The toy shops we supply keep asking for a pink robot cat, and I want us to make one. It rolls on four wheeled legs, and children of six and up steer it with our existing infrared handset, which doesn't change. It should feel like a pet: drive at 0.25 m/s or more on a hard floor, turn on the spot, sit down, get up again and do push-ups. It lights its eyes, makes sounds and reacts when its forehead is stroked. It has to hold any pose without drawing current and find its standing pose again after a child has moved the legs. Forcing a leg or holding a wheel mustn't break anything, and all four wheels should stay down when one of them climbs a 5 mm carpet edge.

Standing, it must fit in 220 mm long, 200 mm wide and 250 mm high, and weigh under 700 g. It runs for an hour of normal play from a 3.7 V rechargeable cell, and charges from a 5 V USB-C lead within two hours. A child mustn't reach the cell without a tool. The ears and the tail will be grabbed, so each has to survive a 90 N pull.

Plan for 100,000 a year. We're a plastics moulder: our tools take two slides at most, and assembly is by hand, with screwdrivers, small presses and glue.

## Design

**What the legs have to lift**

I budget 540 g, but adding up the pieces gives about 616 g, so I size the drives for the heavier cat: 6.0 N. The hardest leg job is getting up. From hip shaft to hind axle is 64 mm, and from shoulder shaft to front axle 68 mm. With the whole weight on one pair and the leg level, that is 6.0 N × 0.064 m = 0.38 N m at the hips and 0.41 N m at the shoulders. On a level floor, with elbows and knees on their stops, no pose asks more of a slow drive.

Four separate leg drives would allow more tricks. But one gearbox with a size 130 motor is 31.5 mm wide, and the torso is 63 mm inside, so two abreast leave nothing for the leg bearings. I use one gearbox for each pair, on a 4 mm hexagon steel shaft right across the body. Chest and rump take the same gearbox.

The pose must hold without current. A train of spur gears alone would run back under the weight, or need a brake. A one-start worm of module 0.4 and 4.8 mm pitch diameter has a lead angle of atan(0.4/4.8) = 4.8°, so it holds while its friction stays above about 0.08. A 40-tooth wheel and two spur stages follow: 40 × 36/9 × 41/9 = 729 to 1. From 8,600 rpm that leaves 12 rpm. Stalled, it gives 0.0035 N m × 729 × 0.37 × 0.9² = 0.76 N m. Starting friction and a low cell eat into this; I estimate 0.42 N m left, which is thin against 0.41.

**When a child forces a leg**

A worm that can't be driven back would lose its teeth, so the last gear drives through a dog clutch. Its spring gives 6.8 N/mm × 6.9 mm = 47 N. On dogs with 50° flanks at 7 mm mean radius, with friction of 0.15, it starts to slip at 47 N × 7 mm × 1.63 = 0.54 N m, above the lifting load and below the stall of a full cell. After a slip the motor no longer knows the leg's angle, so a hollow potentiometer rides on the shaft itself, on the leg's side of the clutch.

Each leg has a sprung elbow or knee. The standing weight closes it on a stop, and a wheel that is knocked backward can open it by 40°. With the hips fully back and the body level, weight tries to open the knee: 3.0 N × 18.5 mm = 56 N mm, with everything on the hind pair. The spring gives 65 N mm there.

**Driving and turning**

The front wheels carry about 3.5 N of the 6.0 N, so I drive those, each from its own motor in the forearm. Driving all four would add two motors, about 34 g. The ratio is 20 × 30/10 = 60, so a 45 mm wheel turns at 143 rpm and runs at 0.34 m/s unloaded. A held wheel clicks over springy pawls at 0.04 N m, before the motor's 0.07 N m stall. That still allows 0.04/0.0225 = 1.8 N of push at each wheel.

Turning is less comfortable, because the hind wheels must skid sideways. I estimate the mass 50 mm behind the front axle. With tyre friction of 0.8, skidding takes 0.8 × 6.0 N × 50 mm = 240 N mm, while the front tyres can grip for only 0.8 × 3.5 N × 71 mm = 200 N mm. So the cat first swings its shoulders 25° back. That moves the front axle 29 mm toward the mass. The legs' own weight shifts back a little too, so the need falls to about 130 N mm.

A rigid body would lift a wheel at a carpet edge. I split the torso and let the rump roll on a hollow journal, 25° each way, centred by a spring. A 5 mm step over the 142 mm track is 2°. The spring then resists with about 82 N mm, which shifts 0.6 N from one hind wheel to the other, of the 1.2 N on each.

**Shells, and what the moulds ask**

At this volume every plastic piece is injection moulded. ABS does for the shells: 2.0 mm walls in head and torso, 1.6 mm in the legs, about 1° of draft. The rump thins toward its crown to save weight. Torso and head split through their bearings, so closing two halves traps hubs, journal and neck with no pressing. Only the neck post, the waist journal and the worms need slides, two each. Gears, clutches, hubs and journal are acetal, which runs well in plain bearings; the worms are PA6. Visor, eye mask and lenses are PC. The mask's dye passes infrared, so the receiver sits hidden behind it.

Ears, tail and tyres are TPE. Each ear is held by a screw through a 3 mm web: 90 N/(π × 4.4 × 3 mm²) = 2.2 N/mm² of shear, which calls for a hard grade, 90 Shore A. The tail has a 12 mm barb behind a 10 mm hole, so it snaps in without a screw.

**Wires through moving joints**

The 400 mAh cell lies in the back of the head, in its own tray under a screwed lid, since the gearboxes fill the torso. Main board, speaker and USB-C port share that half of the head; the eye board is behind the visor, and a copper foil, stuck inside the face shell from the crown down behind the forehead to the visor, senses the stroke. A hole in it clears the upper head screw's boss. Six cores go down the neck's 12 mm bore to a driver board in the chest. From there leads run through the waist journal, the shoulder hubs and the elbows. The main board's four sockets all differ, so no two leads can change places. On the driver board the two gearbox plugs are alike, and so are the two wheel plugs; the final test has to catch a swap.

**Putting it together**

Motors get their worms, then gearboxes and legs are built on the bench, and the legs are pushed onto the cross shafts. Waist spring, journal, both leg sets and driver board drop into the lower shells. The upper shells go on, and eight screws close the torso from below. The head closes round the neck, and the ears go on last. To change a cell, one removes the ears, three head screws and the lid. The wheel domes are glued, so the hind wheels don't come off again.

**Check against the brief**

- Size, standing: met. About 190 mm long, 180 mm wide over the domes, 222 mm high over the ears.
- Under 700 g: met on the estimate of 616 g; first samples to be weighed.
- 0.25 m/s: 0.34 m/s unloaded; to be timed on the floor.
- Turning on the spot: to be tested. It depends on swinging the shoulders back first.
- Sitting and push-ups: to be tested. With a low cell the estimated 0.42 N m barely covers the shoulders' 0.41 N m. If they stall, the gearbox needs a higher ratio.
- Getting up: to be tested. Sitting, the mass lies behind the hind axle, so the cat must first swing all legs forward to tip onto its front wheels. I estimate only 1 mm of margin. If the weighed pieces use that up, weight must move from rump to head.
- Holding a pose: to be tested greased and warm, since the worm needs a friction of about 0.08 to hold; creep would call for a smaller lead angle.
- Finding the standing pose: to be tested. The sensor on each shaft gives the legs' angle, but from sitting the cat still has to get up.
- Handset, eyes, sound and stroking: provided for; range and touch to be tested. The foil reaches down behind the forehead as far as the visor: under the crown alone it would end about 25 mm short, and a stroke low down might go unnoticed. Whether the eye board disturbs the touch chip has to be tested.
- Forced leg, held wheel: with a full cell both clutches slip below stall; slip torques to be tested. A low cell's 0.42 N m can't slip the leg clutch, so the controller must cut off a motor whose leg stands still. Twisting one leg against its twin bypasses the clutch; the hubs' hexagon seats have to be worked out for that. The 9-tooth pinion on the last gear sees 0.55 N m/12.3 mm = 45 N, and is the tooth I trust least over a long life; its root stress is still to be calculated.
- Carpet edge: met, with 0.6 N left on the lighter hind wheel.
- One hour: to be tested. 400 mAh allows 0.4 A on average; two motors at their 0.5 A rating would empty it in 24 minutes. Above 0.4 A in play, cell and tray must grow.
- Two-hour charge: 400 mAh/270 mA = 1.5 h plus the taper; about 100 minutes, to be tested.
- Cell behind a tool: met, by the screwed lid inside a screwed head.
- 90 N pull on ears and tail: to be tested. Should the tail's barb, 1 mm larger than its hole all round, slip through, it has to be made wider.
- Two slides at most: met.
- Assembly with screwdrivers, presses and glue: open. Motors, sensors, speaker, cell and foil have soldered leads, and the boards have soldered sockets, switch, port and lamp; suppliers must be asked to deliver all these ready soldered. The foil's lead also ends on a solder pad of the eye board, and needs a plug there instead.

design.py (build123d, millimetres) builds the pieces and their assembly, and ends with product, the parts list, where each made piece names the folder of its shop programs. Its other words: bodies: what moves as one, the first standing still; joins: how the copies of a body hold; joints: a tree, each at 0 in the pose drawn; stops: copies that meet at the end of a range; couples: gears, screws, belts and cables; rolls: how it runs on the floor; springs: their two ends; cables: drawn only; order: each copy with the way it comes from, and how far; show: about six seconds of the product at work; along: threaded on before the wire is fixed; yearly: how many are made in a year; spec: the ratings, loads, sizes and flows of such a product; drives: what moves each axis. Part 1 of 3:

FILE: design.py
"""Stunt robot cat, sitting: a moulded toy on four wheeled legs, with four motors and a 3.7 V cell."""

import math
from functools import cache

from build123d import *


# ---------------------------------------------------------------- sizes
WALL, LEG_WALL, THIN_WALL = 2.0, 1.6, 1.5
DRAFT, RIB_DRAFT = 1.0, 0.6
PLAY, PINCH = 0.3, 0.04  # running fit, and push fit of moulded pieces that a shell keeps in place
LIP, LIP_FROM, REBATE_FROM = 1.3, 1.05, 0.95  # lipped seams

# Thread-forming screws, 2.3
SCREW, SCREW_HEAD, SCREW_WASHER = 2.3, 4.4, 8
PILOT, PILOT_IN_PC, CLEAR, WELL, BOSS, PILOT_DEEP = 1.8, 2.1, 2.6, 5.2, 4.8, 7.5

SHOULDER_POSE, HIP_POSE = 2, -65
SHOULDER_RANGE, HIP_RANGE = (-45, 25), (-77, 30)  # from standing; both forward ends make the crouch from which it rises
BEND_RANGE, WAIST_RANGE, NECK_RANGE = 40, 25, 45

# Torso: x across, y toward the tail, z up from the seam; the chest about the shoulder shaft, the rump about the hip shaft
SPINE, FLANK = 81, 33.5
CHEST = ((0, -32), (19, -29), (31.5, -19), (36.5, -2), (34.5, 18), (28.5, 36), (17, 50), (0, 55))
CHEST_TOP, CHEST_BELLY = ((0, 0), 33, 2.0), ((0, 0), -33, 2.6)  # crown, height, fullness
CHEST_END, RUMP_START = 42, -38.4
RUMP = ((0, -70), (20, -61), (31.5, -39), (34.3, -18), (35.3, 1), (32, 23), (20, 39), (0, 45))
RUMP_TOP, RUMP_BELLY = ((0, -1), 35.5, 2.3), ((0, -6), -35.2, 2.6)
RUMP_THINNING = (0.25, 0.02)  # by this, for each mm of wall, the hollow is higher and fuller: the wall thins from the seam and keeps the rump light
CHEST_SCREWS = ((21.5, -22.5), (-21.5, -22.5), (21.5, 32.5), (-21.5, 32.5))
RUMP_SCREWS = ((23, -22.5), (-23, -22.5), (8.5, 36), (-8.5, 36))
BADGE_WIDE, BADGE_TOP, BADGE_BOTTOM, BADGE_DEEP = 23, -9, -19.5, 0.8
BELLY_PANEL, BELLY_PANEL_AT, BELLY_PANEL_DEEP = (36, 38), (0, 4), 0.4
COLLAR_TOP = (18, 50.4, 40, 2.1)  # crown, radius, height, fullness
COLLAR = ((4, 27.5, 33), (10, 27, 32), (16, 26.3, 30.5), (21, 24.8, 28.5), (25, 22.2, 25.8), (28.5, 19.3, 23), (32, 17.3, 21), (36, 16.3, 20), (41, 16, 19.6))  # z, half width, back
COLLAR_TIP, COLLAR_WIDE = -31, 16.6
BIB_WIDE, BIB_TIP, BIB_ROUND, BIB_END, BIB_FLOOR, BIB_SCREW = 23.4, -29.3, 7.5, -13, 9.5, (0, -23.2)
BIB_RIM, BIB_DISH = 3, 0.4
NECK_WIDE, NECK_FROM, NECK_TO, NECK_FLOOR, NECK_AXIS, HEAD_RISE = 22.8, -18.5, 15, 24, -6, 39
NECK_SCREWS = ((5, 6.5), (-5, 6.5))
NECK_JOURNAL, NECK_BORE, NECK_FLANGE, NECK_LUG = 18.2, 12, 22, (15, 2.5)
NECK_PLATE, NECK_RING = (4.2, 6.6), (16, 1.5)  # bearing plate in the head, and its O-ring
TAIL_ROOT, TAIL_LEAN, TAIL_STEM, TAIL_COLLAR = (28.5, 27.2), 36, 10, (18, 1.7)
TAIL_BARB = (12, 9.2, 1.2, 3.4)  # across its shoulder and its tip, the height of its land, and its length
TAIL = ((-0.5, -1), (4.5, 9), (7, 19), (6.3, 29), (5.3, 39), (8.5, 48), (16.5, 51), (24.5, 48.7))
TAIL_THICK = (8.8, 6)

# Waist journal: z along the spine from the chest's end
WAIST_JOURNAL, WAIST_BORE, WAIST_FLANGE, WAIST_PLATE, WAIST_PLAY = 16, 10.4, 25, (5.1, 6.7), 0.2
WAIST_SPIGOT, BULKHEAD = 13.6, 1.2  # the second bearing, in a wall between the rump's front screws
WAIST_CLAW = (9.5, 14, 6)  # ribs behind the flange in the chest: from and to in x, and their height over the seam
WAIST_WING, WAIST_STOP, WAIST_FORK = (27, 5), 20, (16.6, 3, 22)
WAIST_SPRING = dict(wire=0.6, outer=6, active_coils=8, free_length=21, fitted_length=WAIST_FORK[0])
WAIST_SPRING_DROP = 15.8

# Head: x across, y up from the chin, z forward from the seam
HEAD = ((0, 0), (19, 1.7), (36, 9.5), (43.3, 24), (41.8, 42), (39.5, 58), (32, 73), (17, 81), (0, 83))
FACE, SKULL = ((0, 20), 45, 2.5), ((0, 42), -34, 2.4)
HEAD_SCREWS = ((0, 72), (32, 15), (-32, 15))
VISOR = ((0, 33.3), (13, 31.6), (23, 29.8), (30.5, 30.4), (34.7, 34.5), (36, 42), (35.2, 50), (31.5, 55.5), (24, 60), (14, 62.7), (0, 64))
VISOR_THICK, VISOR_FLANGE, VISOR_BACK, MASK_THICK, MASK_BACK = 3.5, 1.2, 21, 1.5, 20
VISOR_BEVEL = (1.1, 0.45)  # depth and slope
NOSE = ((0, 24.3), (2.6, 25.3), (5.3, 28), (5.6, 30.2), (3.2, 31.3), (0, 31.5))
NOSE_SEAT, NOSE_HIGH, NOSE_PEG = 45.2, 2.4, (0, 28.3)
WHISKERS = (((23, 23.2), (31, 25.9), (39, 29.4)), ((21.6, 18.2), (29, 17.7), (36.3, 17.9)), ((0.5, 24), (5.5, 18.8), (13.5, 21.3)))
WHISKER_WIDE, WHISKER_HIGH = 1.6, 0.7
EYE = (19, 46)
HEART = ((0, -5.5), (3.3, -4.2), (5.8, -1), (6.2, 2.5), (4.3, 5), (1.9, 4.9), (0, 4))
EYE_ARCS = (((-6, 7.9), (0, 10), (6, 7.5)), ((-5.5, -7), (0, -9.2), (5.5, -7)))
EYE_ARC_WIDE, HEART_DRAFT = 1.7, 2
LENS_BACK, LENS_THICK, EYE_BOARD_FACE = 19.1, 1.2, 13.2
MASK_SCREWS, EYE_SCREWS = ((0, 38), (0, 56)), ((20, 24), (-20, 24))
EAR = ((38.5, 42.5), (43, 44.5), (44.3, 55), (45, 68), (43.7, 83), (40.2, 94), (35.5, 97.8), (29.5, 96.3), (20, 90.8), (12, 84), (10, 73), (17, 58), (28, 46))
EAR_RIDGE, EAR_FRONT, EAR_SKIN, EAR_BORDER, EAR_FOOT_RISE = 8, (5.5, 4), 1.3, ((11, 78), (39.5, 43)), 22
EAR_BACK = ((8, 1), (3.5, 0.92), (-1, 0.76), (-6, 0.53), (-11, 0.32), (-16, 0.16), (-21, 0.07), (-26, 0.02), (-30, 0))  # z, share of its height over the head
INNER_EAR = ((36, 58), (39.2, 65.5), (39.7, 77), (37.3, 87.3), (33.7, 91.3), (29.5, 90), (24, 85.3), (19.8, 77.5), (22, 67.5), (29, 59))
INNER_EAR_FACE, EAR_SCREW, EAR_SEAM = 14.3, (33, 80), 0.3
EAR_WEB = 3  # under the screw's head, in TPE of 90 Shore A
SWITCH_AT, PORT_AT, LAMP_AT, PANEL_FLOOR = (0, 53), (0, 43.5), (-9.5, 43.5), -31.5
SWITCH_TRAVEL, KNOB, SWITCH_WINDOW, SLIDER_PLATE = 2, (8, 5), (13.5, 5.6), (17, 7)
SWITCH_BODY, SWITCH_LEVER = (8.6, 4.4, 4.7), (2, 4)
USB_C = (8.9, 3.2, 10.5)  # USB Type-C receptacle, upright
PORT_PEGS, PORT_PEG, PORT_PEG_HOLES = 7.5, 0.5, (0.66, 1)  # its two locating pegs
SPEAKER_AT, SPEAKER, SPEAKER_HIGH, SPEAKER_SEAT = (0, 22.5), 28, 5, -19.5
SPEAKER_SLOTS = ((29, 10), (24, 16), (19, 10))
CELL, CELL_VOLTS, CELL_AT, CELL_SEAT = (37, 25, 5), 3.7, (0, 24), -13.1  # 502535 with its protection board
CELL_WALL, CELL_ROOM, CELL_LEADS, CELL_SCREWS = 1.2, 1, 8, ((23.5, 24), (-23.5, 24))  # its closed box, with room to swell
CELL_PAD, CELL_PAD_CORNER = (32, 20, 1.5), 2  # foam, squeezed into that room
FOIL = ((-15, 15), (66, 90), (3, 35))  # from under the crown down behind the forehead, to just above the visor's flange

# Boards
BOARD_THICK = 1.2
MAIN_BOARD, MAIN_BOARD_AT, MAIN_BOARD_FACE, MAIN_SCREWS = (50, 27), (0, 52.5), -20.7, ((21, 52.5), (-21, 52.5))
EYE_BOARD, EYE_BOARD_AT, FOIL_PAD = (52, 40), (0, 40), (7, 17.5)
DRIVER_BOARD, DRIVER_BOARD_AT = (40, 23), (-17.7, -9.5)
BOARD_KEEPER = (1.2, 3)  # thickness and length of the rib over the driver board's edge
PLUGS = dict(ZH=(1.5, 3, 3.5, 4.5, 5.6), PH=(2, 3.9, 4.5, 6, 8))  # JST ZH and PH: pitch, length over the outer pins' span, width, height of socket and of plug
CORE, CELL_CORE = 0.8, 1  # insulated wires, 28 and 26 AWG
SIDE_ENTRY = 6  # depth of a ZH socket with side entry
SOCKETS = {  # board, kind, place of its pins; no two on the main board are alike, so its leads can't be swapped
    "cell": ("main", "PH3", (-17.6, -8.5)), "speaker": ("main", "ZH2", (18, -9)), "neck above": ("main", "ZH6", (9, 9.5)), "eyes behind": ("main", "ZH7", (-9.75, 9.5)),
    "eyes": ("eye", "ZH7", (-10.75, -15.5)), "neck below": ("driver", "ZH6", (-7, -2.5)),
    "shoulder": ("driver", "ZH5 side", (5.4, 7)), "hip": ("driver", "ZH5 side", (-5.4, 7)),
    "left wheel": ("driver", "ZH2 side", (13.4, 7)), "right wheel": ("driver", "ZH2 side", (-13.4, 7))}

# Legs: x toward the tail, y up, z outward from the seam; each about its elbow or knee, standing
LEG_SEAM, LEG_GAP = 48, 0.25
SHOULDER, FRONT_AXLE = (2, 27), (-24, -35.5)
HIP, REAR_AXLE = (-20, 16), (-5.5, -46.5)
ARM = ((2, 45), (-10.5, 40), (-15.8, 28), (-14.3, 16), (-10, 5), (-6, -4), (0, -6.5), (6, -4), (12, 6), (18, 17), (20, 28), (14.5, 40))
FOREARM = ((0, 8), (-6.5, 4), (-11, -5), (-19, -13.5), (-30.5, -18.8), (-39, -26.5), (-41.8, -37), (-37, -47.8), (-25, -52.8), (-12, -50.5), (-1, -43), (6, -31), (8, -18), (8, -6), (6.5, 4))
THIGH = ((-20, 35), (-33, 30), (-39, 17), (-35, 3), (-24, -4), (-12, -4.6), (-2, -5.5), (4.5, -0.5), (5, 9), (1, 21), (-7, 31))
SHANK = ((0, 7.5), (-6, 4), (-7.2, -3), (-8.6, -12), (-12.5, -23), (-19.8, -35), (-23, -47), (-18, -59), (-5.5, -64), (7.5, -59), (13.5, -47), (14.5, -33), (12, -19), (8.7, -7), (6.5, 3.5))
UPPER_INSIDE, UPPER_EDGE = -10, 3.5
ARM_OUTSIDE, THIGH_OUTSIDE = ((2, 22), 11.5, 3.6), ((-19, 14), 13.5, 3.0)
FOREARM_INSIDE, SHANK_INSIDE, LOWER_EDGE = -11.5, -9, 4.5
LOWER_OUTSIDE, LOWER_OUTER_EDGE = 13.7, 5.5
FOREARM_SCREWS, SHANK_SCREWS = ((-31, -26.6), (-5.2, -40.7)), ((-10.5, -57), (0, -33))
WHEEL_POCKET, POCKET_FLOOR = 44, 11
BARREL, BARREL_INSIDE, ELBOW_OUTSIDE, KNEE_OUTSIDE = 21, -12, 14.5, 16.5
CAP, CAP_THICK, CAP_RING = 9, 1.2, (15, 17.4)
PIVOT, PIVOT_END, PIVOT_FLANGE, SLEEVE = 8, 3.2, (19, 1.6), 10.8
STOP_LUG, STOP_RIB = (7.1, 8.6, 10, 70, 4.5), 30  # inner and outer radius, from and to in degrees, reach; degrees
BEND_SPRING = dict(wire=1.0, radius=6.3, turns=4, pitch=1.1, leg=12, start=165, end=205, preload=60)
SPRING_SEATS, COIL_HALF = {1: (60, 240, 320), -1: (15, 100, 160, 260)}, 2.8  # ribs on the coil's outer and inner end
SPRING_POST, SPRING_GUSSET, SPRING_RAMP = 2.5, (7.5, 1.2), 1.7
SPRING_HOOK = (124, 172, 2, 4.3)  # from and to in degrees; degrees short of the fitted wind; reach along the wire
DISC, DISC_HIGH = 34.5, 4.2
HUB_JOURNAL, HUB_FLANGE, HUB_REACH, HUB_CIRCLE, HUB_PEG = 22, 26, 15, 6.7, 3
WIRE_WAY = (4.4, 6)  # passes a JST ZH plug of two poles

# Wheels: z outward from the rim
WHEEL, WHEEL_RIM, WHEEL_HIGH = 45, 11.7, 30.5
DISC_BAND, TYRE_SEAT, TYRE_SIDES, TYRE_CROWN, DOME_EDGE = (19, 21.3), 18.5, (5.5, 18.7), 11.5, 20.2
TYRE_STRETCH = 0.4  # on the radius
AXLE, AXLE_FLATS, WHEEL_HUB, AXLE_END = 6, 4.4, (8, 16), (16.3, 21)
WHEEL_RIBS, WHEEL_RIB, WHEEL_RIB_CIRCLE = 30, 2.4, 17.2  # inside the rim
PAWL, PAWL_SPAN, PAWL_FACE, PAWL_NOSE = (14.2, 15.4), 48, (10.3, 15.3), 4  # they click over the ribs of a held wheel before its motor stalls
WHEEL_SLIP, LEG_SLIP = 0.04, 0.55  # N m at which the clutches give way

# Drives
MODULE, OUTPUT_MODULE, WORM_MODULE, BACKLASH = 0.5, 0.6, 0.4, 0.06
SHIFT, DRIVER_SHIFT = 0.3, 0.4
TAKE_UP = 0.1  # spur gears stand closer by the play in their bores
PINION_TEETH, AXLE_TEETH = 10, 30  # in the feet
DRIVER_TEETH, MIDDLE_TEETH, OUTPUT_TEETH = 9, 36, 41  # in the gearboxes, where both pinions have as many teeth
FOOT_WORM, CASE_WORM = (20, 6.6), (40, 8.3)  # teeth of the worm wheel, and from its axis to the motor's face
WORM_PITCH_D, WORM_LONG, WORM_AT, WORM_BORE, WORM_GROOVE = 4.8, 8.5, 2, 1.94, 0.64
LEAD = math.pi * WORM_MODULE
MOTOR, MOTOR_SHAFT, MOTOR_SHAFT_END, MOTOR_KNURL = (20, 15, 25), 2, 9.5, 2.02  # size 130
MOTOR_RPM, MOTOR_STALL, WORM_YIELD, SPUR_YIELD = 8600, 0.0035, 0.37, 0.9  # running free; N m at 1 A; efficiency of a greased stage
MOTOR_LEAN, FOOT_WHEEL_ANGLE, FOOT_WORM_PLANE = 38, 16, -2.2
WORM_WHEEL_FACE, FOOT_PINION, CASE_PINION = 1.5, (6, 11.2), (8, 13.7)
PIN, FOOT_PIN, CASE_PIN, CROSS_PIN, PIN_PAST = 2, 20, 22, 6, 2.5
SHAFT, SHAFT_LONG, SHAFT_SEAT = 4, 68, 7.5
BUSH, BUSH_FLANGE, BUSH_THICK, BUSH_JOURNAL = 7, 10, 1.4, 4.2
OUTPUT_FACE, MIDDLE_FACE = (3, 9.5), (2, 10)
CLUTCH, CLUTCH_FACE, CLUTCH_COLLAR, CLUTCH_SLEEVE = 18, (5.6, 7.4), 9.4, (-1, 15.4)
CLUTCH_DOGS, DOG_HIGH, DOG_FLANK = 6, 1, 50
CLUTCH_SPRING, SPRING_GUIDE = dict(wire=1.3, outer=12, active_coils=3.5, free_length=22.5, fitted_length=15.6), 9  # 47 N: the greased dogs hold 0.5 to 0.56 N m
CASE = ((-15.3, -17), (-7, -26.6), (12, -26.6), (27, -20), (31, -11), (31, 19.7), (4, 19.7), (-15.3, 9))
CASE_FLOOR, CASE_ROOF = -15.9, 15.6
CASE_SCREWS, CASE_WORM_WHEEL = ((-11.2, -10.8), (8.2, 14.6)), (11.4, -15.3)
CASE_EAR, CASE_EAR_REACH, CASE_EAR_THICK = (22, -10), 19.4, 1.9
SENSOR, SENSOR_EAR, SENSOR_SCREW, SENSOR_FLOAT = (12, 2.6), 1, (0, 10.6), 0.2


# ---------------------------------------------------------------- worked out from the sizes
def polar(radius, angle, about=(0, 0)):
    return about[0] + radius * math.cos(math.radians(angle)), about[1] + radius * math.sin(math.radians(angle))


def bearing(start, end):
    return math.degrees(math.atan2(end[1] - start[1], end[0] - start[0]))


def turned(point, angle):
    return polar(math.hypot(*point), bearing((0, 0), point) + angle)


def span(teeth, other, module=MODULE):
    return module * (teeth + other) / 2 - TAKE_UP


def beside(teeth, mesh):
    """From a worm wheel's axis to its motor's face."""
    return Pos((WORM_PITCH_D + WORM_MODULE * teeth) / 2, mesh)


def meeting(a, radius_a, b, radius_b):
    """The point at those distances from a and b, to the right of the line from a to b."""
    far = math.dist(a, b)
    return polar(radius_a, bearing(a, b) - math.degrees(math.acos((radius_a**2 + far**2 - radius_b**2) / (2 * radius_a * far))), a)


def both_sides(half):
    return (*half, *((-x, y) for x, y in half[-2:0:-1]))


CHEST, RUMP, HEAD, VISOR, NOSE, HEART = map(both_sides, (CHEST, RUMP, HEAD, VISOR, NOSE, HEART))
SLOPE = math.tan(math.radians(DRAFT))
CASE_MIDDLE = meeting((0, 0), span(DRIVER_TEETH, OUTPUT_TEETH, OUTPUT_MODULE), CASE_WORM_WHEEL, span(DRIVER_TEETH, MIDDLE_TEETH))
FOOT_WORM_WHEEL = polar(span(PINION_TEETH, AXLE_TEETH), 270 - FOOT_WHEEL_ANGLE - MOTOR_LEAN, FRONT_AXLE)
# A motor's frame: the origin in its front face, the can along +y, the worm wheel on -x
CASE_MOTOR = Pos(*CASE_WORM_WHEEL) * beside(*CASE_WORM)
FOOT_MOTOR = Pos(*FOOT_WORM_WHEEL) * Rot(0, 0, -MOTOR_LEAN) * beside(*FOOT_WORM)
POSE_RATIO = CASE_WORM[0] * MIDDLE_TEETH / DRIVER_TEETH * OUTPUT_TEETH / DRIVER_TEETH
WHEEL_RATIO = FOOT_WORM[0] * AXLE_TEETH / PINION_TEETH
CASE_PINS, CASE_PIN_END, FOOT_PIN_END = (CASE_WORM_WHEEL, CASE_MIDDLE), CASE_PINION[1] + PIN_PAST, FOOT_WORM_PLANE + FOOT_PINION[1] + PIN_PAST
SPRING_SEAT = OUTPUT_FACE[0] - CLUTCH_SPRING["fitted_length"]
CROSS_PINS = (CLUTCH_SLEEVE[1] - PIN / 2, SPRING_SEAT - BUSH_THICK - BUSH_JOURNAL + PIN / 2)
SENSOR_BOSS = CASE_ROOF + SENSOR_EAR + SENSOR_FLOAT
FAR = 50  # beyond any wall


# ---------------------------------------------------------------- shapes that many pieces share
def inset_points(outline, inset, count=40):
    """Evenly spaced points of the closed curve through the outline, moved inward."""
    curve = Edge.make_spline([Vector(*p) for p in outline], periodic=True)
    return [curve @ (k / count) + Vector(0, 0, inset).cross(curve % (k / count)) for k in range(count)]


def contour(points, z=0):
    return Wire([Edge.make_spline([p + Vector(0, 0, z) for p in points], periodic=True, parameters=list(range(len(points) + 1)))])


def shoulder_curve(fullness, count, last):
    """Width and height along a quarter of a superellipse."""
    angles = [math.radians(last * k / (count - 1)) for k in range(count)]
    return [(math.cos(a) / (r := (math.cos(a) ** fullness + math.sin(a) ** fullness) ** (1 / fullness)), math.sin(a) / r) for a in angles]


@cache
def dome(outline, crown, high, fullness, inset=0, past=0):
    """A drafted dome on the outline, up or down to its crown; it may start past the seam."""
    rim, crown, rise = inset_points(outline, inset), Vector(*crown), abs(high) - inset + past
    return Solid.make_loft([contour([crown + (p - crown) * wide * (1 - 1.5 * SLOPE * up * rise / (p - crown).length) for p in rim], math.copysign(1, high) * (up * rise - past))
                            for wide, up in shoulder_curve(fullness, 15, 86)])


@cache
def pad(outline, high, edge, inset=0):
    """A drafted flat-topped pad on the outline, rounded over the width of its edge."""
    rim, crest, rise = inset_points(outline, inset), inset_points(outline, edge), abs(high) - inset
    for _ in range(2):
        crest = [(a + 2 * b + c) / 4 for a, b, c in zip(crest[-1:] + crest, crest, crest[1:] + crest)]
    sections = shoulder_curve(3.2, 11, 80)
    return Solid.make_loft([contour([c + (p - c) * wide * (1 - 1.5 * SLOPE * up * rise / (edge - inset)) for p, c in zip(rim, crest)], math.copysign(up / sections[-1][1] * rise, high))
                            for wide, up in sections])


@cache
def prism(outline, inset, tip, root, draft=DRAFT):
    """The inset outline at z = tip, growing by the draft toward z = root."""
    grown = inset - abs(root - tip) * math.tan(math.radians(draft))
    return Solid.make_loft([contour(inset_points(outline, inset), tip), contour(inset_points(outline, grown), root)], ruled=True)


def stud(at, d, tip, root, draft=DRAFT):
    """A round boss or hole: d at z = tip, growing by the draft toward z = root."""
    plane, long = Plane((*at, tip), x_dir=(1, 0, 0), z_dir=(0, 0, root - tip)), abs(root - tip)
    return Solid.make_cone(d / 2, d / 2 + long * math.tan(math.radians(draft)), long, plane) if draft else Solid.make_cylinder(d / 2, long, plane)


def hole(at, d, start, end):
    return stud(at, d, start, end, 0)


def rib(xs, ys, tip, root, draft=RIB_DRAFT):
    """A rib or pocket between two x and two y at z = tip, growing by the draft toward z = root."""
    (x0, x1), (y0, y1), grow = sorted(xs), sorted(ys), abs(root - tip) * math.tan(math.radians(draft))
    plane = Plane(((x0 + x1) / 2, (y0 + y1) / 2, tip), x_dir=(1, 0, 0), z_dir=(0, 0, root - tip))
    return Solid.extrude_taper(Face.make_rect(x1 - x0, y1 - y0, plane), (0, 0, root - tip), -draft) if grow else Solid.make_box(x1 - x0, y1 - y0, abs(root - tip), Plane((x0, y0, min(tip, root))))


def block(xs, ys, zs):
    return rib(xs, ys, *zs, 0)


def rounded(at, size, radius, tip, root, draft=DRAFT):
    """A rounded rectangle or slot at z = tip, growing by the draft toward z = root."""
    with BuildPart() as shape:
        with BuildSketch(Plane((*at, tip), x_dir=(1, 0, 0), z_dir=(0, 0, root - tip))):
            RectangleRounded(*size, min(radius, min(size) / 2 - 0.2))
        extrude(amount=abs(root - tip), taper=-draft)
    return shape.part.solid()


def stroke(points, wide, tip, root, draft=RIB_DRAFT):
    """A curved bar through three points, growing by the draft toward z = root."""
    with BuildPart() as shape:
        with BuildSketch(Plane.XY.offset(tip)):
            SlotArc(Edge.make_three_point_arc(*points), wide)
        extrude(amount=root - tip, taper=-draft)
    return shape.part.solid()


def sector(inner, outer, start, end, root, tip, draft=0):
    """Part of a ring at z = root, shrinking by the draft toward z = tip."""
    ray = Edge.make_line((*polar(inner, start), root), (*polar(outer, start), root))
    face = Face.revolve(ray, end - start, Axis.Z)
    face = face if face.normal_at().Z * (tip - root) > 0 else -face
    return Solid.extrude_taper(face, (0, 0, tip - root), draft) if draft else Solid.extrude(face, (0, 0, tip - root))


def hexagon(flats, tip, root, draft=0):
    """So wide across its flats at z = tip, growing by the draft toward z = root."""
    flats += 2 * abs(root - tip) * math.tan(math.radians(draft))
    plane = Plane((0, 0, root), x_dir=(1, 0, 0), z_dir=(0, 0, tip - root))
    face = plane * Face(Wire.make_polygon([polar(flats / math.sqrt(3), 60 * k) for k in range(6)]))
    return Solid.extrude_taper(face, (0, 0, tip - root), draft) if draft else Solid.extrude(face, (0, 0, tip - root))


def shaft_seat(fit, end, mouth):
    """A straight seat on the cross shaft, with a drafted way in from below."""
    return [hexagon(SHAFT + fit, end - SHAFT_SEAT, end), hexagon(SHAFT + fit + 0.06, end - SHAFT_SEAT, mouth - 1, RIB_DRAFT), stud((0, 0), SHAFT - 0.2, mouth + 0.6, mouth - 0.05, 45)]


def lead_in(at, d, mouth, way, size=0.3):
    """The chamfer at the mouth of a hole that runs the given way along z."""
    return stud(at, d - 0.2, mouth + way * (size + 0.1), mouth - way * 0.05, 45)


def along_x(d, start, end, y=0, z=0):
    return Solid.make_cylinder(d / 2, abs(end - start), Plane((start, y, z), z_dir=(end - start, 0, 0)))


def along_y(d, start, end, x=0, z=0):
    return Solid.make_cylinder(d / 2, abs(end - start), Plane((x, start, z), z_dir=(0, end - start, 0)))


def gear(teeth, shift, z0, z1, module=MODULE):
    """An involute spur gear, 20 degrees, with a tooth on +x."""
    pitch, pressure = module * teeth / 2, math.radians(20)
    base, tip, root = pitch * math.cos(pressure), pitch + module * (0.95 + shift), pitch - module * (1.25 - shift)
    involute = lambda angle: math.tan(angle) - angle
    thick = module * (math.pi / 2 + 2 * shift * math.tan(pressure)) - BACKLASH
    half = lambda r: math.degrees(thick / 2 / pitch + involute(pressure) - involute(math.acos(min(base / r, 1))))
    radii, edges = (root, (max(root, base) + tip) / 2, tip), []
    for k in range(teeth):
        angle = 360 * k / teeth
        rising, falling = ([polar(r, angle + side * half(r)) for r in radii] for side in (-1, 1))
        edges += [Edge.make_three_point_arc(*rising), Edge.make_line(rising[-1], falling[-1]), Edge.make_three_point_arc(*falling[::-1]),
                  Edge.make_line(falling[0], polar(root, angle + 360 / teeth - half(root)))]
    return Pos(0, 0, z0) * Solid.extrude(Face(Wire(edges)), (0, 0, z1 - z0))


def seam_step(outline, inset, high, limits=None):
    """The lip on one shell's seam, or the rebate in the other's, before the shell is hollowed."""
    step = prism(outline, inset, 0, high, 0)
    return step & block((inset - FLANK, FLANK - inset), (limits[0] + inset, limits[1] - inset), (-FAR, FAR)) if limits else step


def cut(*shapes):
    add(shapes, mode=Mode.SUBTRACT)


# ---------------------------------------------------------------- torso
CHEST_LIMITS, RUMP_LIMITS = (-FAR, CHEST_END), (RUMP_START, FAR)
# Along the journal: its flange lies against the chest's drafted end wall, and its spigot passes the rump's bulkhead
WAIST_ROOT = -WALL - SLOPE * WAIST_FLANGE / 2
BULKHEAD_AT = RUMP_SCREWS[0][1]
WAIST_SHOULDER = SPINE + BULKHEAD_AT - CHEST_END - BULKHEAD / 2 - PLAY
WAIST_END = WAIST_SHOULDER + BULKHEAD + 2 * PLAY + 0.4


def torso_half(outline, shape, limits, inset):
    """A dome with flat flanks and a flat end at the waist."""
    lean = FAR * SLOPE + inset
    flats = rib((lean - FLANK, FLANK - lean), (limits[0] + lean, limits[1] - lean), math.copysign(FAR, shape[1]), -math.copysign(3, shape[1]), DRAFT)
    return dome(outline, *shape, inset, LIP + 0.2 if inset and shape[1] < 0 else 0) & flats


def wells(places, seat, inset):
    """Screw wells from below, up to the seat of the head."""
    return [stud(at, WELL + 2 * inset, seat + inset, -FAR, RIB_DRAFT) for at in places]


def bosses(places, tip=0):
    return [stud(at, BOSS, tip, FAR, RIB_DRAFT) for at in places]


def pilots(places, mouth=0, way=1, deep=PILOT_DEEP, d=PILOT):
    return [stud(at, d, mouth - way * 0.1, mouth + way * deep, -RIB_DRAFT) for at in places]


def notch(d, start, end, side, along="x"):
    """Half of a bore in a shell's seam; side is the way to that shell's crown."""
    across, height = (-d / 2, d / 2), (0, -side * 2 * LIP)
    return along_x(d, start, end) + block((start, end), across, height) if along == "x" else along_y(d, start, end) + block(across, (start, end), height)


def hub_bores(side, extra=0):
    return [notch(HUB_JOURNAL + PLAY + extra, x * (FLANK - WALL - 1), x * (FLANK + 3), side) for x in (1, -1)]


def waist_socket(side, extra=0):
    """Half of the journal's square seat in the chest's end."""
    half = WAIST_JOURNAL / 2 + 0.05 + extra
    return rib((-half, half), (CHEST_END - WALL - 1, CHEST_END + 3), side * half, -side * 2 * LIP)


def waist_bore(side, extra=0):
    return notch(WAIST_JOURNAL + WAIST_PLAY + extra, RUMP_START - 3, RUMP_START + WALL + 1, side, "y")


def flange_claws(side):
    """Two ribs that keep the journal's flange flat against the chest's end wall."""
    (inner, outer, high), edge, back = WAIST_CLAW, WAIST_FLANGE / 2, CHEST_END + WAIST_ROOT - LEG_WALL
    slot = rib((-edge - 0.05, edge + 0.05), (back + 0.1, FAR), side * 2 * edge, 0)
    return [rib((x * inner, x * outer), (back - 1.3, CHEST_END), side * high, side * FAR) - slot for x in (1, -1)]


def bulkhead(side):
    """Half of the wall that bears the journal's spigot."""
    (reach, _), faces = RUMP_SCREWS[0], (BULKHEAD_AT - BULKHEAD / 2, BULKHEAD_AT + BULKHEAD / 2)
    return rib((-reach, reach), faces, 0, side * FAR) - along_y(WAIST_SPIGOT + WAIST_PLAY, RUMP_START, 0)


@cache
def collar_top(inset):
    """The face of the collar and the bib, from the nape down the front."""
    crown, radius, high, fullness = COLLAR_TOP
    curve = [Vector(0, crown + (radius - inset) * wide, (high - inset) * up) for wide, up in shoulder_curve(fullness, 10, 90)]
    outline = Wire([Edge.make_spline(curve), *Wire.make_polygon([curve[-1], (0, crown, 0), curve[0]], close=False).edges()])
    return Solid.revolve(Face(outline), 360, Axis((0, crown, 0), (0, 0, 1)))


def collar(inset):
    """The raised collar: it flares into the chest, and its top runs down the front round the bib."""
    sections = []
    for z, wide, back in COLLAR:
        lean = 2 * SLOPE * z
        half = ((0, COLLAR_TIP + lean), (0.68 * COLLAR_WIDE - lean / 2, COLLAR_TIP + 3.4 + lean), (COLLAR_WIDE + 0.6 - lean, COLLAR_TIP + 13),
                ((COLLAR_WIDE + wide) / 2 - lean / 4, NECK_AXIS), (wide - 0.5, back - 15), (0.68 * wide, back - 4.8), (0, back))
        sections.append(contour(inset_points(both_sides(half), inset), z))
    return Solid.make_loft(sections) & collar_top(inset)


def collar_slot(inset, tip, root):
    """Round behind the neck, and blunt at the bib's tip."""
    def outline(z):
        grow = abs(z - tip) * SLOPE * RIB_DRAFT / DRAFT - inset
        half, front, back = BIB_WIDE / 2 + grow, BIB_TIP + BIB_ROUND, NECK_TO + PLAY - BIB_WIDE / 2
        return Wire([Edge.make_ellipse(half, BIB_ROUND + grow, Plane((0, front, z)), 180, 360), Edge.make_line((half, front, z), (half, back, z)),
                     Edge.make_circle(half, Plane((0, back, z)), 0, 180), Edge.make_line((-half, back, z), (-half, front, z))])
    return Solid.make_loft([outline(tip), outline(root)], ruled=True)


def collar_pocket(inset):
    """The seat of the neck post, and the deeper well under the bib."""
    return collar_slot(-inset, BIB_FLOOR - inset, FAR) - rib((-FAR, FAR), (NECK_FROM + 0.5 + inset, FAR), NECK_FLOOR - inset, 0)


@cache
def chest_upper_body(inset=0):
    return torso_half(CHEST, CHEST_TOP, CHEST_LIMITS, inset) + collar(inset) - collar_pocket(inset)


@cache
def chest_lower_body(inset=0):
    return torso_half(CHEST, CHEST_BELLY, CHEST_LIMITS, inset) - wells(CHEST_SCREWS, LIP - WALL, inset)


TAIL_SEAT = Pos(0, *TAIL_ROOT) * Rot(-TAIL_LEAN, 0, 0)


def rump_half(shape, inset):
    (crown, high, fullness), (higher, fuller) = shape, RUMP_THINNING
    return torso_half(RUMP, (crown, high + math.copysign(higher * inset, high), fullness + fuller * inset), RUMP_LIMITS, inset)


@cache
def rump_upper_body(inset=0):
    return rump_half(RUMP_TOP, inset) - TAIL_SEAT * hole((0, 0), FAR, -inset, 10)


@cache
def rump_lower_body(inset=0):
    return rump_half(RUMP_BELLY, inset) - wells(RUMP_SCREWS, LIP - WALL, inset)


GEARBOX_SEATS = [(side * CASE_EAR_REACH, CASE_EAR[0]) for side in (1, -1)]


def board_keeper():
    """A rib under the bib's well: it reaches between the plugs and keeps the driver board down in its slots."""
    (thick, long), (front, middle) = BOARD_KEEPER, DRIVER_BOARD_AT
    back, top = front + BOARD_THICK, middle + DRIVER_BOARD[1] / 2
    return rib((-thick / 2, thick / 2), (back - long, back), top + PLAY, BIB_FLOOR - WALL / 2)


def make_chest_upper():
    with BuildPart() as room:
        add(chest_upper_body(WALL))
        cut(*bosses(CHEST_SCREWS), *flange_claws(1), board_keeper())
    with BuildPart() as shell:
        add(chest_upper_body())
        cut(seam_step(CHEST, REBATE_FROM, LIP, CHEST_LIMITS))
        cut(room.part)
        cut(*hub_bores(1), waist_socket(1), *pilots(CHEST_SCREWS, LIP))
        cut(hole((0, NECK_AXIS), NECK_BORE, NECK_FLOOR - WALL - 1, NECK_FLOOR + 1), hole(BIB_SCREW, CLEAR, BIB_FLOOR - WALL - 1, BIB_FLOOR + 1),
            *(hole(at, CLEAR, NECK_FLOOR - WALL - 1, NECK_FLOOR + 1) for at in NECK_SCREWS))
    return shell.part


def make_chest_lower():
    edge, (front, middle) = DRIVER_BOARD[0] / 2, DRIVER_BOARD_AT
    with BuildPart() as room:
        add(chest_lower_body(WALL))
        cut(*(stud(at, BOSS, CASE_EAR[1], -FAR, RIB_DRAFT) for at in GEARBOX_SEATS), *flange_claws(-1))
        for side in (1, -1):  # slotted posts for the driver board
            post = rib((side * (edge - 1.2), side * (edge + 1.8)), (front - 1.8, front + BOARD_THICK + 1.5), -1, -FAR)
            cut(post - rib((0, side * (edge + 0.25)), (front - 0.15, front + BOARD_THICK + 0.15), middle - DRIVER_BOARD[1] / 2, 0, RIB_DRAFT))
    with BuildPart() as badge:
        with BuildSketch(Plane.XZ.offset(15)):
            with Locations((0, (BADGE_TOP + BADGE_BOTTOM) / 2 - 3)):
                Trapezoid(BADGE_WIDE + 2, BADGE_TOP - BADGE_BOTTOM + 6, 86)
            fillet(vertices(), 3.5)
        extrude(amount=25)
        cut(Pos(0, 1.7 * BADGE_DEEP, -2.6 * BADGE_DEEP) * dome(CHEST, *CHEST_BELLY))
    with BuildPart() as shell:
        add(chest_lower_body())
        cut(badge.part, rounded(BELLY_PANEL_AT, BELLY_PANEL, 8, -20, -FAR) - dome(CHEST, *CHEST_BELLY, BELLY_PANEL_DEEP))
        add(seam_step(CHEST, LIP_FROM, LIP, CHEST_LIMITS))
        cut(room.part)
        cut(*hub_bores(-1), waist_socket(-1), *pilots(GEARBOX_SEATS, CASE_EAR[1], -1), *(hole(at, CLEAR, -WALL, LIP + 1) for at in CHEST_SCREWS))
    return shell.part


def thrust_ribs(side):
    """Behind the rump's front wall: they bear the journal's flange and end the spring's window."""
    window, behind = WAIST_FORK[0] / 2, CHEST_END - SPINE + WAIST_PLATE[0] - PLAY
    return [rib((x * (window + 0.2), x * (window + 1.5)), (RUMP_START, behind - 0.1), side * 0.5, side * FAR, RIB_DRAFT) for x in (1, -1)]


def make_rump_upper():
    with BuildPart() as room:
        add(rump_upper_body(WALL))
        cut(*bosses(RUMP_SCREWS), *thrust_ribs(1), bulkhead(1))
    with BuildPart() as shell:
        add(rump_upper_body())
        cut(seam_step(RUMP, REBATE_FROM, LIP, RUMP_LIMITS))
        cut(room.part)
        cut(*hub_bores(1), waist_bore(1), *pilots(RUMP_SCREWS, LIP), hole((0, TAIL_ROOT[0]), TAIL_STEM, TAIL_ROOT[1] - 8, FAR))
    return shell.part


def make_rump_lower():
    window, plate = WAIST_FORK[0] / 2, [CHEST_END - SPINE + z for z in WAIST_PLATE]
    spring_y, spring_r = sum(plate) / 2, WAIST_SPRING["outer"] / 2
    back, cradle = spring_y + spring_r + PLAY, -WAIST_SPRING_DROP - spring_r + 0.25
    with BuildPart() as room:
        add(rump_lower_body(WALL))
        cut(*(stud(at, BOSS, CASE_EAR[1], -FAR, RIB_DRAFT) for at in GEARBOX_SEATS), *thrust_ribs(-1), bulkhead(-1))
        cut(rib((-window - 1.5, window + 1.5), (back + 0.1, back + 1.4), spring_r - WAIST_SPRING_DROP, -FAR))
        for side in (1, -1):
            cut(rib((side * (window + 0.05), side * (window + 1.4)), (plate[1] + PLAY + 0.1, back + 1), spring_r - WAIST_SPRING_DROP, -FAR),
                *(rib((side * 2.5, side * 3.7), ys, cradle, -FAR) for ys in ((RUMP_START, plate[0] - PLAY), (plate[1] + PLAY, back + 1))))
            wing = Rot(0, side * WAIST_RANGE, 0) * block((-FAR, FAR), (-FAR, 0), (-WAIST_WING[1], FAR))
            cut(rib((side * WAIST_STOP, side * (WAIST_STOP + THIN_WALL)), (RUMP_START, plate[1] + 1), 0, -FAR) - wing)
    with BuildPart() as shell:
        add(rump_lower_body())
        add(seam_step(RUMP, LIP_FROM, LIP, RUMP_LIMITS))
        cut(room.part)
        cut(*hub_bores(-1), waist_bore(-1), *pilots(GEARBOX_SEATS, CASE_EAR[1], -1), *(hole(at, CLEAR, -WALL, LIP + 1) for at in RUMP_SCREWS))
    return shell.part


def neck_base(inset, tip, root):
    """The post's oblong foot, about the neck's axis."""
    return rounded((0, (NECK_FROM + NECK_TO) / 2 - NECK_AXIS), (NECK_WIDE - 2 * inset, NECK_TO - NECK_FROM - 2 * inset), FAR, tip, root, RIB_DRAFT)


NECK_DECK, NECK_FOOT = -0.4, NECK_FLOOR - HEAD_RISE
NECK_TOP = NECK_PLATE[1] + 0.2 + LEG_WALL


def make_neck_post():
    screws, flange = [(x, y - NECK_AXIS) for x, y in NECK_SCREWS], NECK_TOP - LEG_WALL
    with BuildPart() as post:
        add(neck_base(0.15, NECK_DECK, NECK_FOOT))
        cut(neck_base(0.15 + LEG_WALL, NECK_DECK - LEG_WALL, NECK_FOOT - 1))
        add([stud(at, BOSS, NECK_FOOT, NECK_DECK - 0.5, RIB_DRAFT) for at in screws])
        add([hole((0, 0), NECK_JOURNAL, NECK_DECK - 0.5, flange), hole((0, 0), NECK_FLANGE, flange, NECK_TOP)])
        add(block((-NECK_LUG[0], NECK_LUG[0]), (-NECK_LUG[1], NECK_LUG[1]), (flange, NECK_TOP)))
        with Locations((0, 0, sum(NECK_PLATE) / 2)):  # groove of the friction ring
            add(hole((0, 0), NECK_FLANGE, -0.95, 0.95) - hole((0, 0), NECK_RING[0], -1, 1), mode=Mode.SUBTRACT)
        cut(stud((0, 0), NECK_BORE, NECK_TOP + 0.1, NECK_DECK - LEG_WALL - 0.1), *pilots(screws, NECK_FOOT, deep=12))
    return post.part


def bib_step():
    """Behind the well, the bib lies on the neck's seat."""
    return rib((-FAR, FAR), (NECK_FROM, FAR), NECK_FLOOR + 0.1, 0)


def bib_end():
    return rib((-FAR, FAR), (BIB_END, FAR), NECK_FLOOR, FAR)


def make_bib():
    with BuildPart() as bib:
        add(collar_slot(0.38, 38, BIB_FLOOR) & collar_top(0.3))
        cut(collar_slot(BIB_RIM, BIB_FLOOR, 38) - collar_top(0.3 + BIB_DISH))
        cut((collar_slot(1.6, 38, BIB_FLOOR - 1) & collar_top(0.3 + LEG_WALL)) - stud(BIB_SCREW, BOSS, BIB_FLOOR, FAR, RIB_DRAFT))
        cut(Pos(0, NECK_AXIS) * neck_base(-0.1, NECK_FLOOR - 6, FAR), bib_step(), bib_end())
        cut(*pilots([BIB_SCREW], BIB_FLOOR, deep=9))
    return bib.part


def barb_section(d, drop):
    """Round as seen along the stem, and parallel to the wall that the barb catches behind."""
    along, up = polar(1, -TAIL_LEAN)
    return Wire([Edge.make_ellipse(d / 2 / along, d / 2, Plane((0, -WALL / along - drop, 0), x_dir=(along, up, 0), z_dir=(-up, along, 0)))])


def make_tail():
    """About its root: x toward the back, y up. It is pushed in by its collar."""
    path, count, (wide, thick), (shoulder, point, land, long) = Edge.make_spline([Vector(*p) for p in TAIL]), 16, TAIL_COLLAR, TAIL_BARB
    seat, size = Rot(0, 0, -TAIL_LEAN) * Rot(-90, 0, 0), lambda t: (TAIL_THICK[0] + (TAIL_THICK[1] - TAIL_THICK[0]) * t) / 2
    tip = [(1, math.sin(a) * size(1), math.cos(a)) for a in (0.5, 1, 1.35)]
    sections = [Wire.make_circle(size(t) * wide, Plane(path @ t + (path % t) * on, x_dir=(0, 0, 1), z_dir=path % t))
                for t, on, wide in [(k / count, 0, 1) for k in range(count + 1)] + tip]
    with BuildPart() as tail:
        add([Solid.make_loft(sections[:count + 1]), Solid.make_loft(sections[count:])])
        cut(seat * hole((0, 0), FAR, -10, 0.5))
        add([seat * stud((0, 0), wide - 2.4, thick, 0, 35), seat * stud((0, 0), TAIL_THICK[0] - 0.6, thick + 1.5, thick, 45)])
        add(along_y(TAIL_STEM, -10, 10) & seat * hole((0, 0), FAR, -WALL - 0.1, 0.5))
        add(Solid.make_loft([barb_section(shoulder, 0), barb_section(shoulder, land), barb_section(point, long)], ruled=True))
    return tail.part


def make_waist_journal():
    (window, prong, reach), (front, back), half = WAIST_FORK, WAIST_PLATE, WAIST_JOURNAL / 2
    with BuildPart() as journal:
        with BuildSketch(Plane.XY.offset(front)):  # flange with two stop wings and the spring's fork
            Circle(WAIST_FLANGE / 2)
            RectangleRounded(2 * WAIST_WING[0], 2 * WAIST_WING[1], 1)
            with Locations([(side * (window + prong) / 2, reach / 2) for side in (1, -1)]):
                RectangleRounded(prong, reach, 0.8)
        extrude(amount=back - front)
        add([hole((0, 0), WAIST_JOURNAL, 0, front), stud((0, 0), WAIST_JOURNAL - 0.4, WAIST_SHOULDER, back, RIB_DRAFT), hole((0, 0), WAIST_SPIGOT, WAIST_SHOULDER, WAIST_END)])
        chamfer(edges().sort_by(Axis.Z)[-1], 0.3)
        add(block((-half, half), (-half, half), (WAIST_ROOT, 0.1)))
        add(rounded((0, 0), (WAIST_FLANGE, WAIST_FLANGE), 3, WAIST_ROOT, WAIST_ROOT - LEG_WALL, 0))
        cut(stud((0, 0), WAIST_BORE, WAIST_ROOT - LEG_WALL - 0.1, WAIST_END + 0.1, RIB_DRAFT))
    return journal.part


def coil_spring(sizes):
    with BuildPart() as spring:
        with BuildSketch():
            Circle(sizes["outer"] / 2)
            Circle(sizes["outer"] / 2 - sizes["wire"], mode=Mode.SUBTRACT)
        extrude(amount=sizes["fitted_length"])
    return spring.part


def make_waist_spring():
    return coil_spring(WAIST_SPRING)


# ---------------------------------------------------------------- head
def left_and_right(shape):
    return [shape, shape.mirror(Plane.YZ)]


def eye_shapes(side):
    """One eye's heart, and its two arcs."""
    x, y = side * EYE[0], EYE[1]
    return tuple((x + u, y + v) for u, v in HEART), [[(x + side * u, y + v) for u, v in arc] for arc in EYE_ARCS]


EAR_SCREWS = (EAR_SCREW, (-EAR_SCREW[0], EAR_SCREW[1]))
CELL_RIM = CELL_SEAT + CELL[2] + CELL_ROOM


@cache
def face_body(inset=0):
    thin = inset * 0.7
    return dome(HEAD, *FACE, inset) + left_and_right(prism(INNER_EAR, thin, INNER_EAR_FACE - 1.2 * inset, 0))


@cache
def skull_body(inset=0):
    panels = [rounded(at, (wide + 2 * inset, 7 + 2 * inset), FAR, PANEL_FLOOR + inset, -FAR, 3) for at, wide in ((SWITCH_AT, 16), (PORT_AT, 13))]
    return dome(HEAD, *SKULL, inset, LIP + 0.2 if inset else 0) - wells(HEAD_SCREWS, LIP - WALL, inset) - panels


def neck_bore(side, extra=0):
    return notch(NECK_JOURNAL + PLAY + extra, -3, NECK_PLATE[1] + 0.3, side, "y")

def neck_plate(side):
    return rib((-14, 14), (NECK_PLATE[0] + 0.15, NECK_PLATE[1] - 0.1), LIP, side * FAR, RIB_DRAFT)


def visor_window(extra=0):
    return prism(VISOR, -extra, FACE[1], 12)


def visor_bevel():
    """The window's edge is bevelled all round, where it meets the face."""
    (deep, slope), middle = VISOR_BEVEL, Vector(0, EYE[1])
    rim = [(p, max(hit.Z for hit, _ in dome(HEAD, *FACE, deep).find_intersection_points(Axis(p, (0, 0, 1))))) for p in inset_points(VISOR[3:] + VISOR[:3], 0)]
    return Solid.make_loft([contour([p + (p - middle).normalized() * slope * (z - foot) for p, foot in rim], z) for z in (VISOR_BACK, FACE[1] + 1)], ruled=True)


def make_face_shell():
    with BuildPart() as room:
        add(face_body(WALL))
        cut(*bosses(HEAD_SCREWS + EAR_SCREWS), *bosses(EYE_SCREWS, EYE_BOARD_FACE), neck_plate(1))
    with BuildPart() as whiskers:
        add([stroke([(side * x, y) for x, y in points], WHISKER_WIDE - 0.4, FACE[1] + 1, 18, RIB_DRAFT) for points in WHISKERS for side in (1, -1)])
        add(dome(HEAD, *FACE, -WHISKER_HIGH), mode=Mode.INTERSECT)
    with BuildPart() as shell:
        add(face_body())
        cut(visor_bevel())
        add(whiskers.part)
        add(prism(NOSE, 0.1, NOSE_SEAT, NOSE_SEAT - 2.5))
        cut(prism(NOSE, -0.1, NOSE_SEAT, FAR), *left_and_right(prism(INNER_EAR, 1.7, INNER_EAR_FACE - 0.9, INNER_EAR_FACE + 0.1, 25) - dome(HEAD, *FACE, -0.3)))
        cut(seam_step(HEAD, REBATE_FROM, LIP))
        cut(room.part)
        cut(visor_window())
        cut(neck_bore(1), hole(NOSE_PEG, 3, NOSE_SEAT - 4, NOSE_SEAT + 1), *pilots(HEAD_SCREWS, LIP, deep=15), *pilots(EAR_SCREWS, deep=11), *pilots(EYE_SCREWS, EYE_BOARD_FACE, deep=16))
    return shell.part


def skull_openings():
    """For switch, charge port, lamp and speaker."""
    z = (-FAR, PANEL_FLOOR + WALL + 0.5)
    return [rounded(SWITCH_AT, SWITCH_WINDOW, FAR, z[1], z[0], 0),
            rounded(PORT_AT, (USB_C[0] + PLAY, USB_C[1] + PLAY), FAR, z[1], z[0], 0), stud(LAMP_AT, 2.4, z[1], z[0]),
            *(rounded((SPEAKER_AT[0], y), (wide, 1.5), FAR, SPEAKER_SEAT - 8, -FAR) for y, wide in SPEAKER_SLOTS)]


def make_rear_head_shell():
    with BuildPart() as room:
        add(skull_body(WALL))
        cut(neck_plate(-1), *(stud(at, BOSS, MAIN_BOARD_FACE, -FAR, RIB_DRAFT) for at in MAIN_SCREWS))
        cut(stud(SPEAKER_AT, SPEAKER + 2.4, SPEAKER_SEAT + 3, -FAR) - stud(SPEAKER_AT, SPEAKER + 0.1, SPEAKER_SEAT, 0) - stud(SPEAKER_AT, SPEAKER - 1.2, SPEAKER_SEAT, -FAR, -DRAFT))
        cut(*(stud(at, BOSS, CELL_RIM - THIN_WALL, -FAR, RIB_DRAFT) for at in CELL_SCREWS))
        for side in (1, -1):
            lug = Rot(0, side * NECK_RANGE, 0) * block((-FAR, FAR), (0, FAR), (-NECK_LUG[1], FAR))
            cut(rib((side * 7.4, side * 9.8), (NECK_PLATE[1] - 1, NECK_TOP + 0.6), -5, -FAR) - lug)
    with BuildPart() as shell:
        add(skull_body())
        add(seam_step(HEAD, LIP_FROM, LIP))
        cut(room.part)
        cut(neck_bore(-1), *skull_openings(), *pilots(MAIN_SCREWS, MAIN_BOARD_FACE, -1, 5.6), *(hole(at, CLEAR, -WALL, LIP + 1) for at in HEAD_SCREWS))
        cut(*pilots(CELL_SCREWS, CELL_RIM - THIN_WALL, -1, 15))
    return shell.part


def cell_box(grow, tip, root):
    """Round the cell and its play: so much larger at z = tip."""
    return rounded(CELL_AT, [size + 2 * (PLAY + grow) for size in CELL[:2]], 0.6 + max(grow, 0), tip, root)


def cell_flange(z0, z1):
    """The outline of the box with its two ears."""
    with BuildPart() as flange:
        with BuildSketch(Plane.XY.offset(z0)):
            with Locations(CELL_AT):
                RectangleRounded(*(size + 2 * (PLAY + CELL_WALL + 0.2) for size in CELL[:2]), 2)
                SlotCenterToCenter(math.dist(*CELL_SCREWS), BOSS + 2.6)
            with Locations(CELL_SCREWS):
                Circle(CLEAR / 2, mode=Mode.SUBTRACT)
        extrude(amount=z1 - z0)
    return flange.part


def cell_notch(extra=0):
    """Where the leads leave the tray."""
    return rib((CELL_LEADS - 3.5 - extra, CELL_LEADS + 3.5 + extra), (CELL_AT[1], FAR), CELL_SEAT + 1.5 - extra, 0, 3)


def make_cell_tray():
    ears = CELL_RIM - THIN_WALL
    with BuildPart() as tray:
        add([cell_box(CELL_WALL, CELL_SEAT - CELL_WALL, ears), cell_flange(ears, CELL_RIM)])
        add([Pos(*at) * sector(BOSS / 2 + 0.1, BOSS / 2 + 1.1, bearing(CELL_AT, at) - 75, bearing(CELL_AT, at) + 75, ears + 0.5, ears - 1.2) for at in CELL_SCREWS])  # on the bosses
        cut(cell_box(0, CELL_SEAT, CELL_RIM + 1), cell_notch())
    return tray.part


def make_cell_lid():
    lip = CELL_RIM - CELL_ROOM / 2
    with BuildPart() as lid:
        add([cell_flange(CELL_RIM, CELL_RIM + CELL_WALL), cell_box(-0.05, lip, CELL_RIM)])
        cut(cell_box(-1.05, CELL_RIM, lip - 1))
    return lid.part


def make_cell_pad():
    with BuildPart() as foam:
        with BuildSketch():
            RectangleRounded(*CELL_PAD[:2], CELL_PAD_CORNER)
        extrude(amount=CELL_PAD[2])
    return foam.part


def ear_hood(extra=0):
    """The hollow that goes over the face shell's ear front."""
    return prism(INNER_EAR, -0.4 - extra, -0.2 - extra, INNER_EAR_FACE + 2, RIB_DRAFT)


def ear_section(z, share):
    """The ear sinks toward the back into a skin on the skull."""
    (crown, deep, fullness), points = SKULL, []
    shrunk = (1 - (min(z, 0) / (deep - EAR_SKIN)) ** fullness) ** (1 / fullness)
    skin = [p - Vector(crown) for p in inset_points(HEAD, -EAR_SKIN, 360)]
    for ray in (p - Vector(crown) for p in inset_points(EAR, 0)):
        foot = min(min(skin, key=ray.get_angle).length / ray.length, 1)
        points.append(Vector(crown) + ray * (shrunk * foot + share * (1 - foot)))
    return contour(points, z)


def ear_seam():
    """The head's seam runs on over the ear as a groove."""
    body = Solid.make_loft([ear_section(*row) for row in EAR_BACK])
    edge = section(body, Plane.XY).wire()
    floor = Face(contour([edge @ (k / 80) + Vector(0, 0, EAR_SEAM).cross(edge % (k / 80)) for k in range(80)]))
    return hole((0, 0), 5 * FAR, 0, EAR_SEAM) - Solid.extrude(floor, (0, 0, 1))


@cache
def make_left_ear():
    with BuildPart() as ear:
        add(Solid.make_loft([ear_section(*row) for row in EAR_BACK]))
        add(Pos(0, 0, EAR_RIDGE) * pad(EAR, *EAR_FRONT))
        cut(ear_seam())
        with Locations(Pos(*EAR_BORDER[0]) * Rot(0, 0, bearing(*EAR_BORDER))):
            cut(rib((-FAR, 2 * FAR), (-FAR, 0), 0, -FAR, 3))
        cut(rib((0, 2 * FAR), (0, EAR_BORDER[1][1]), 0, -FAR, EAR_FOOT_RISE))
        cut(dome(HEAD, *SKULL, -0.1) + prism(HEAD, -0.1, 0, FAR, 0))
        cut(ear_hood(), stud(EAR_SCREW, WELL, -0.2 - EAR_WEB, -FAR, RIB_DRAFT), hole(EAR_SCREW, CLEAR, -EAR_WEB - 1, 1))
    return ear.part


def other_side(make, about=Plane.XY):
    with BuildPart() as piece:
        add(make().mirror(about))
    return piece.part


def make_right_ear():
    return other_side(make_left_ear, Plane.YZ)


def make_visor():
    with BuildPart() as visor:
        add([visor_window(-0.1) & dome(HEAD, *FACE), prism(VISOR, -VISOR_FLANGE, FACE[1], 3) & dome(HEAD, *FACE, WALL + 0.1)])
        cut(dome(HEAD, *FACE, VISOR_THICK), hole((0, 0), 4 * FAR, 0, VISOR_BACK))
    return visor.part


MASK_FRONT = VISOR_THICK + 0.1
LENS_FRONT = LENS_BACK + 2 * LENS_THICK
RECEIVER_AT = (0, sum(y for x, y in MASK_SCREWS) / 2)


def eye_pipes(side, extra=0):
    heart, arcs = eye_shapes(side)
    return [prism(heart, -extra, FACE[1] - 5, LENS_BACK + 0.5, HEART_DRAFT), *(stroke(arc, EYE_ARC_WIDE - 0.3 + 2 * extra, FACE[1] - 5, LENS_BACK + LENS_THICK + 0.5, RIB_DRAFT) for arc in arcs)]


def make_eye_mask():
    with BuildPart() as mask:
        add(prism(VISOR, -VISOR_FLANGE, FACE[1], MASK_BACK, RIB_DRAFT) & dome(HEAD, *FACE, MASK_FRONT))
        cut(dome(HEAD, *FACE, MASK_FRONT + MASK_THICK) - bosses(MASK_SCREWS, LENS_FRONT))
        cut(*eye_pipes(1, 0.1), *eye_pipes(-1, 0.1), *pilots(MASK_SCREWS, LENS_FRONT, deep=11, d=PILOT_IN_PC))
    return mask.part


def heart_hollows(extra=0):
    cores = [tuple((side * EYE[0] + 0.76 * u, EYE[1] + 0.74 * v) for u, v in HEART) for side in (1, -1)]
    return [prism(core, -extra, FACE[1] - 5, LENS_BACK - 1, HEART_DRAFT) & dome(HEAD, *FACE, MASK_FRONT + 1.2 - extra) for core in cores]


def make_heart_lens():
    low, high = (y for x, y in MASK_SCREWS)
    with BuildPart() as lens:
        add([eye_pipes(side)[0] & dome(HEAD, *FACE, MASK_FRONT + 0.05) for side in (1, -1)])
        with BuildSketch(Plane.XY.offset(LENS_BACK)):
            with Locations((0, EYE[1])):
                RectangleRounded(2 * EYE[0] + 16, 13.5, 2)
            with Locations(RECEIVER_AT):
                RectangleRounded(8, high - low + 7, 2)
        extrude(amount=LENS_THICK)
        add([stud(at, BOSS + 0.4, EYE_BOARD_FACE, LENS_BACK) for at in MASK_SCREWS])  # spacers to the board
        cut(*heart_hollows(), hole(RECEIVER_AT, 4, LENS_BACK - 1, LENS_FRONT), *(hole(at, CLEAR, EYE_BOARD_FACE - 1, LENS_FRONT) for at in MASK_SCREWS))
    return lens.part


def make_arc_lens():
    with BuildPart() as lens:
        add([pipe & dome(HEAD, *FACE, MASK_FRONT + 0.05) for side in (1, -1) for pipe in eye_pipes(side)[1:]])
        with BuildSketch(Plane.XY.offset(LENS_BACK + LENS_THICK)):
            with Locations((0, EYE[1] + 1)):
                RectangleRounded(2 * EYE[0] + 17, 25, 5)
            for side in (1, -1):
                add(Face(contour(inset_points(eye_shapes(side)[0], -0.8))), mode=Mode.SUBTRACT)
            with Locations(MASK_SCREWS):
                Circle(CLEAR / 2, mode=Mode.SUBTRACT)
            with Locations(RECEIVER_AT):
                Circle(2, mode=Mode.SUBTRACT)
        extrude(amount=LENS_THICK)
    return lens.part


def make_nose():
    with BuildPart() as nose:
        add(dome(NOSE, NOSE_PEG, NOSE_HIGH, 2.3))
        add(hole(NOSE_PEG, 2.9, -3, 0))
        chamfer(edges().sort_by(Axis.Z)[0], 0.3)
    return nose.part


SLIDER_FACE = MAIN_BOARD_FACE - PANEL_FLOOR - WALL - 0.15  # from the board


def make_switch_slider():
    foot, lever = SWITCH_BODY[2] + 0.2, (SWITCH_LEVER[0] - PINCH) / 2
    with BuildPart() as slider:
        add(rounded((0, 0), SLIDER_PLATE, 2.5, SLIDER_FACE, SLIDER_FACE - 1.2, 0))
        add(rounded((0, 0), (4.6, 4.6), 0.8, foot, SLIDER_FACE - 1.2, 0))
        add(rounded((0, 0), KNOB, 1.8, SLIDER_FACE, SLIDER_FACE + 3, 0))
        add([rounded((x, 0), (1, KNOB[1] - 1.2), 0.3, SLIDER_FACE + 3.6, SLIDER_FACE + 3, 5) for x in (-2.2, 0, 2.2)])
        cut(block((-lever, lever), (-lever, lever), (0, SWITCH_BODY[2] + SWITCH_LEVER[1] + 0.3)))
    return slider.part
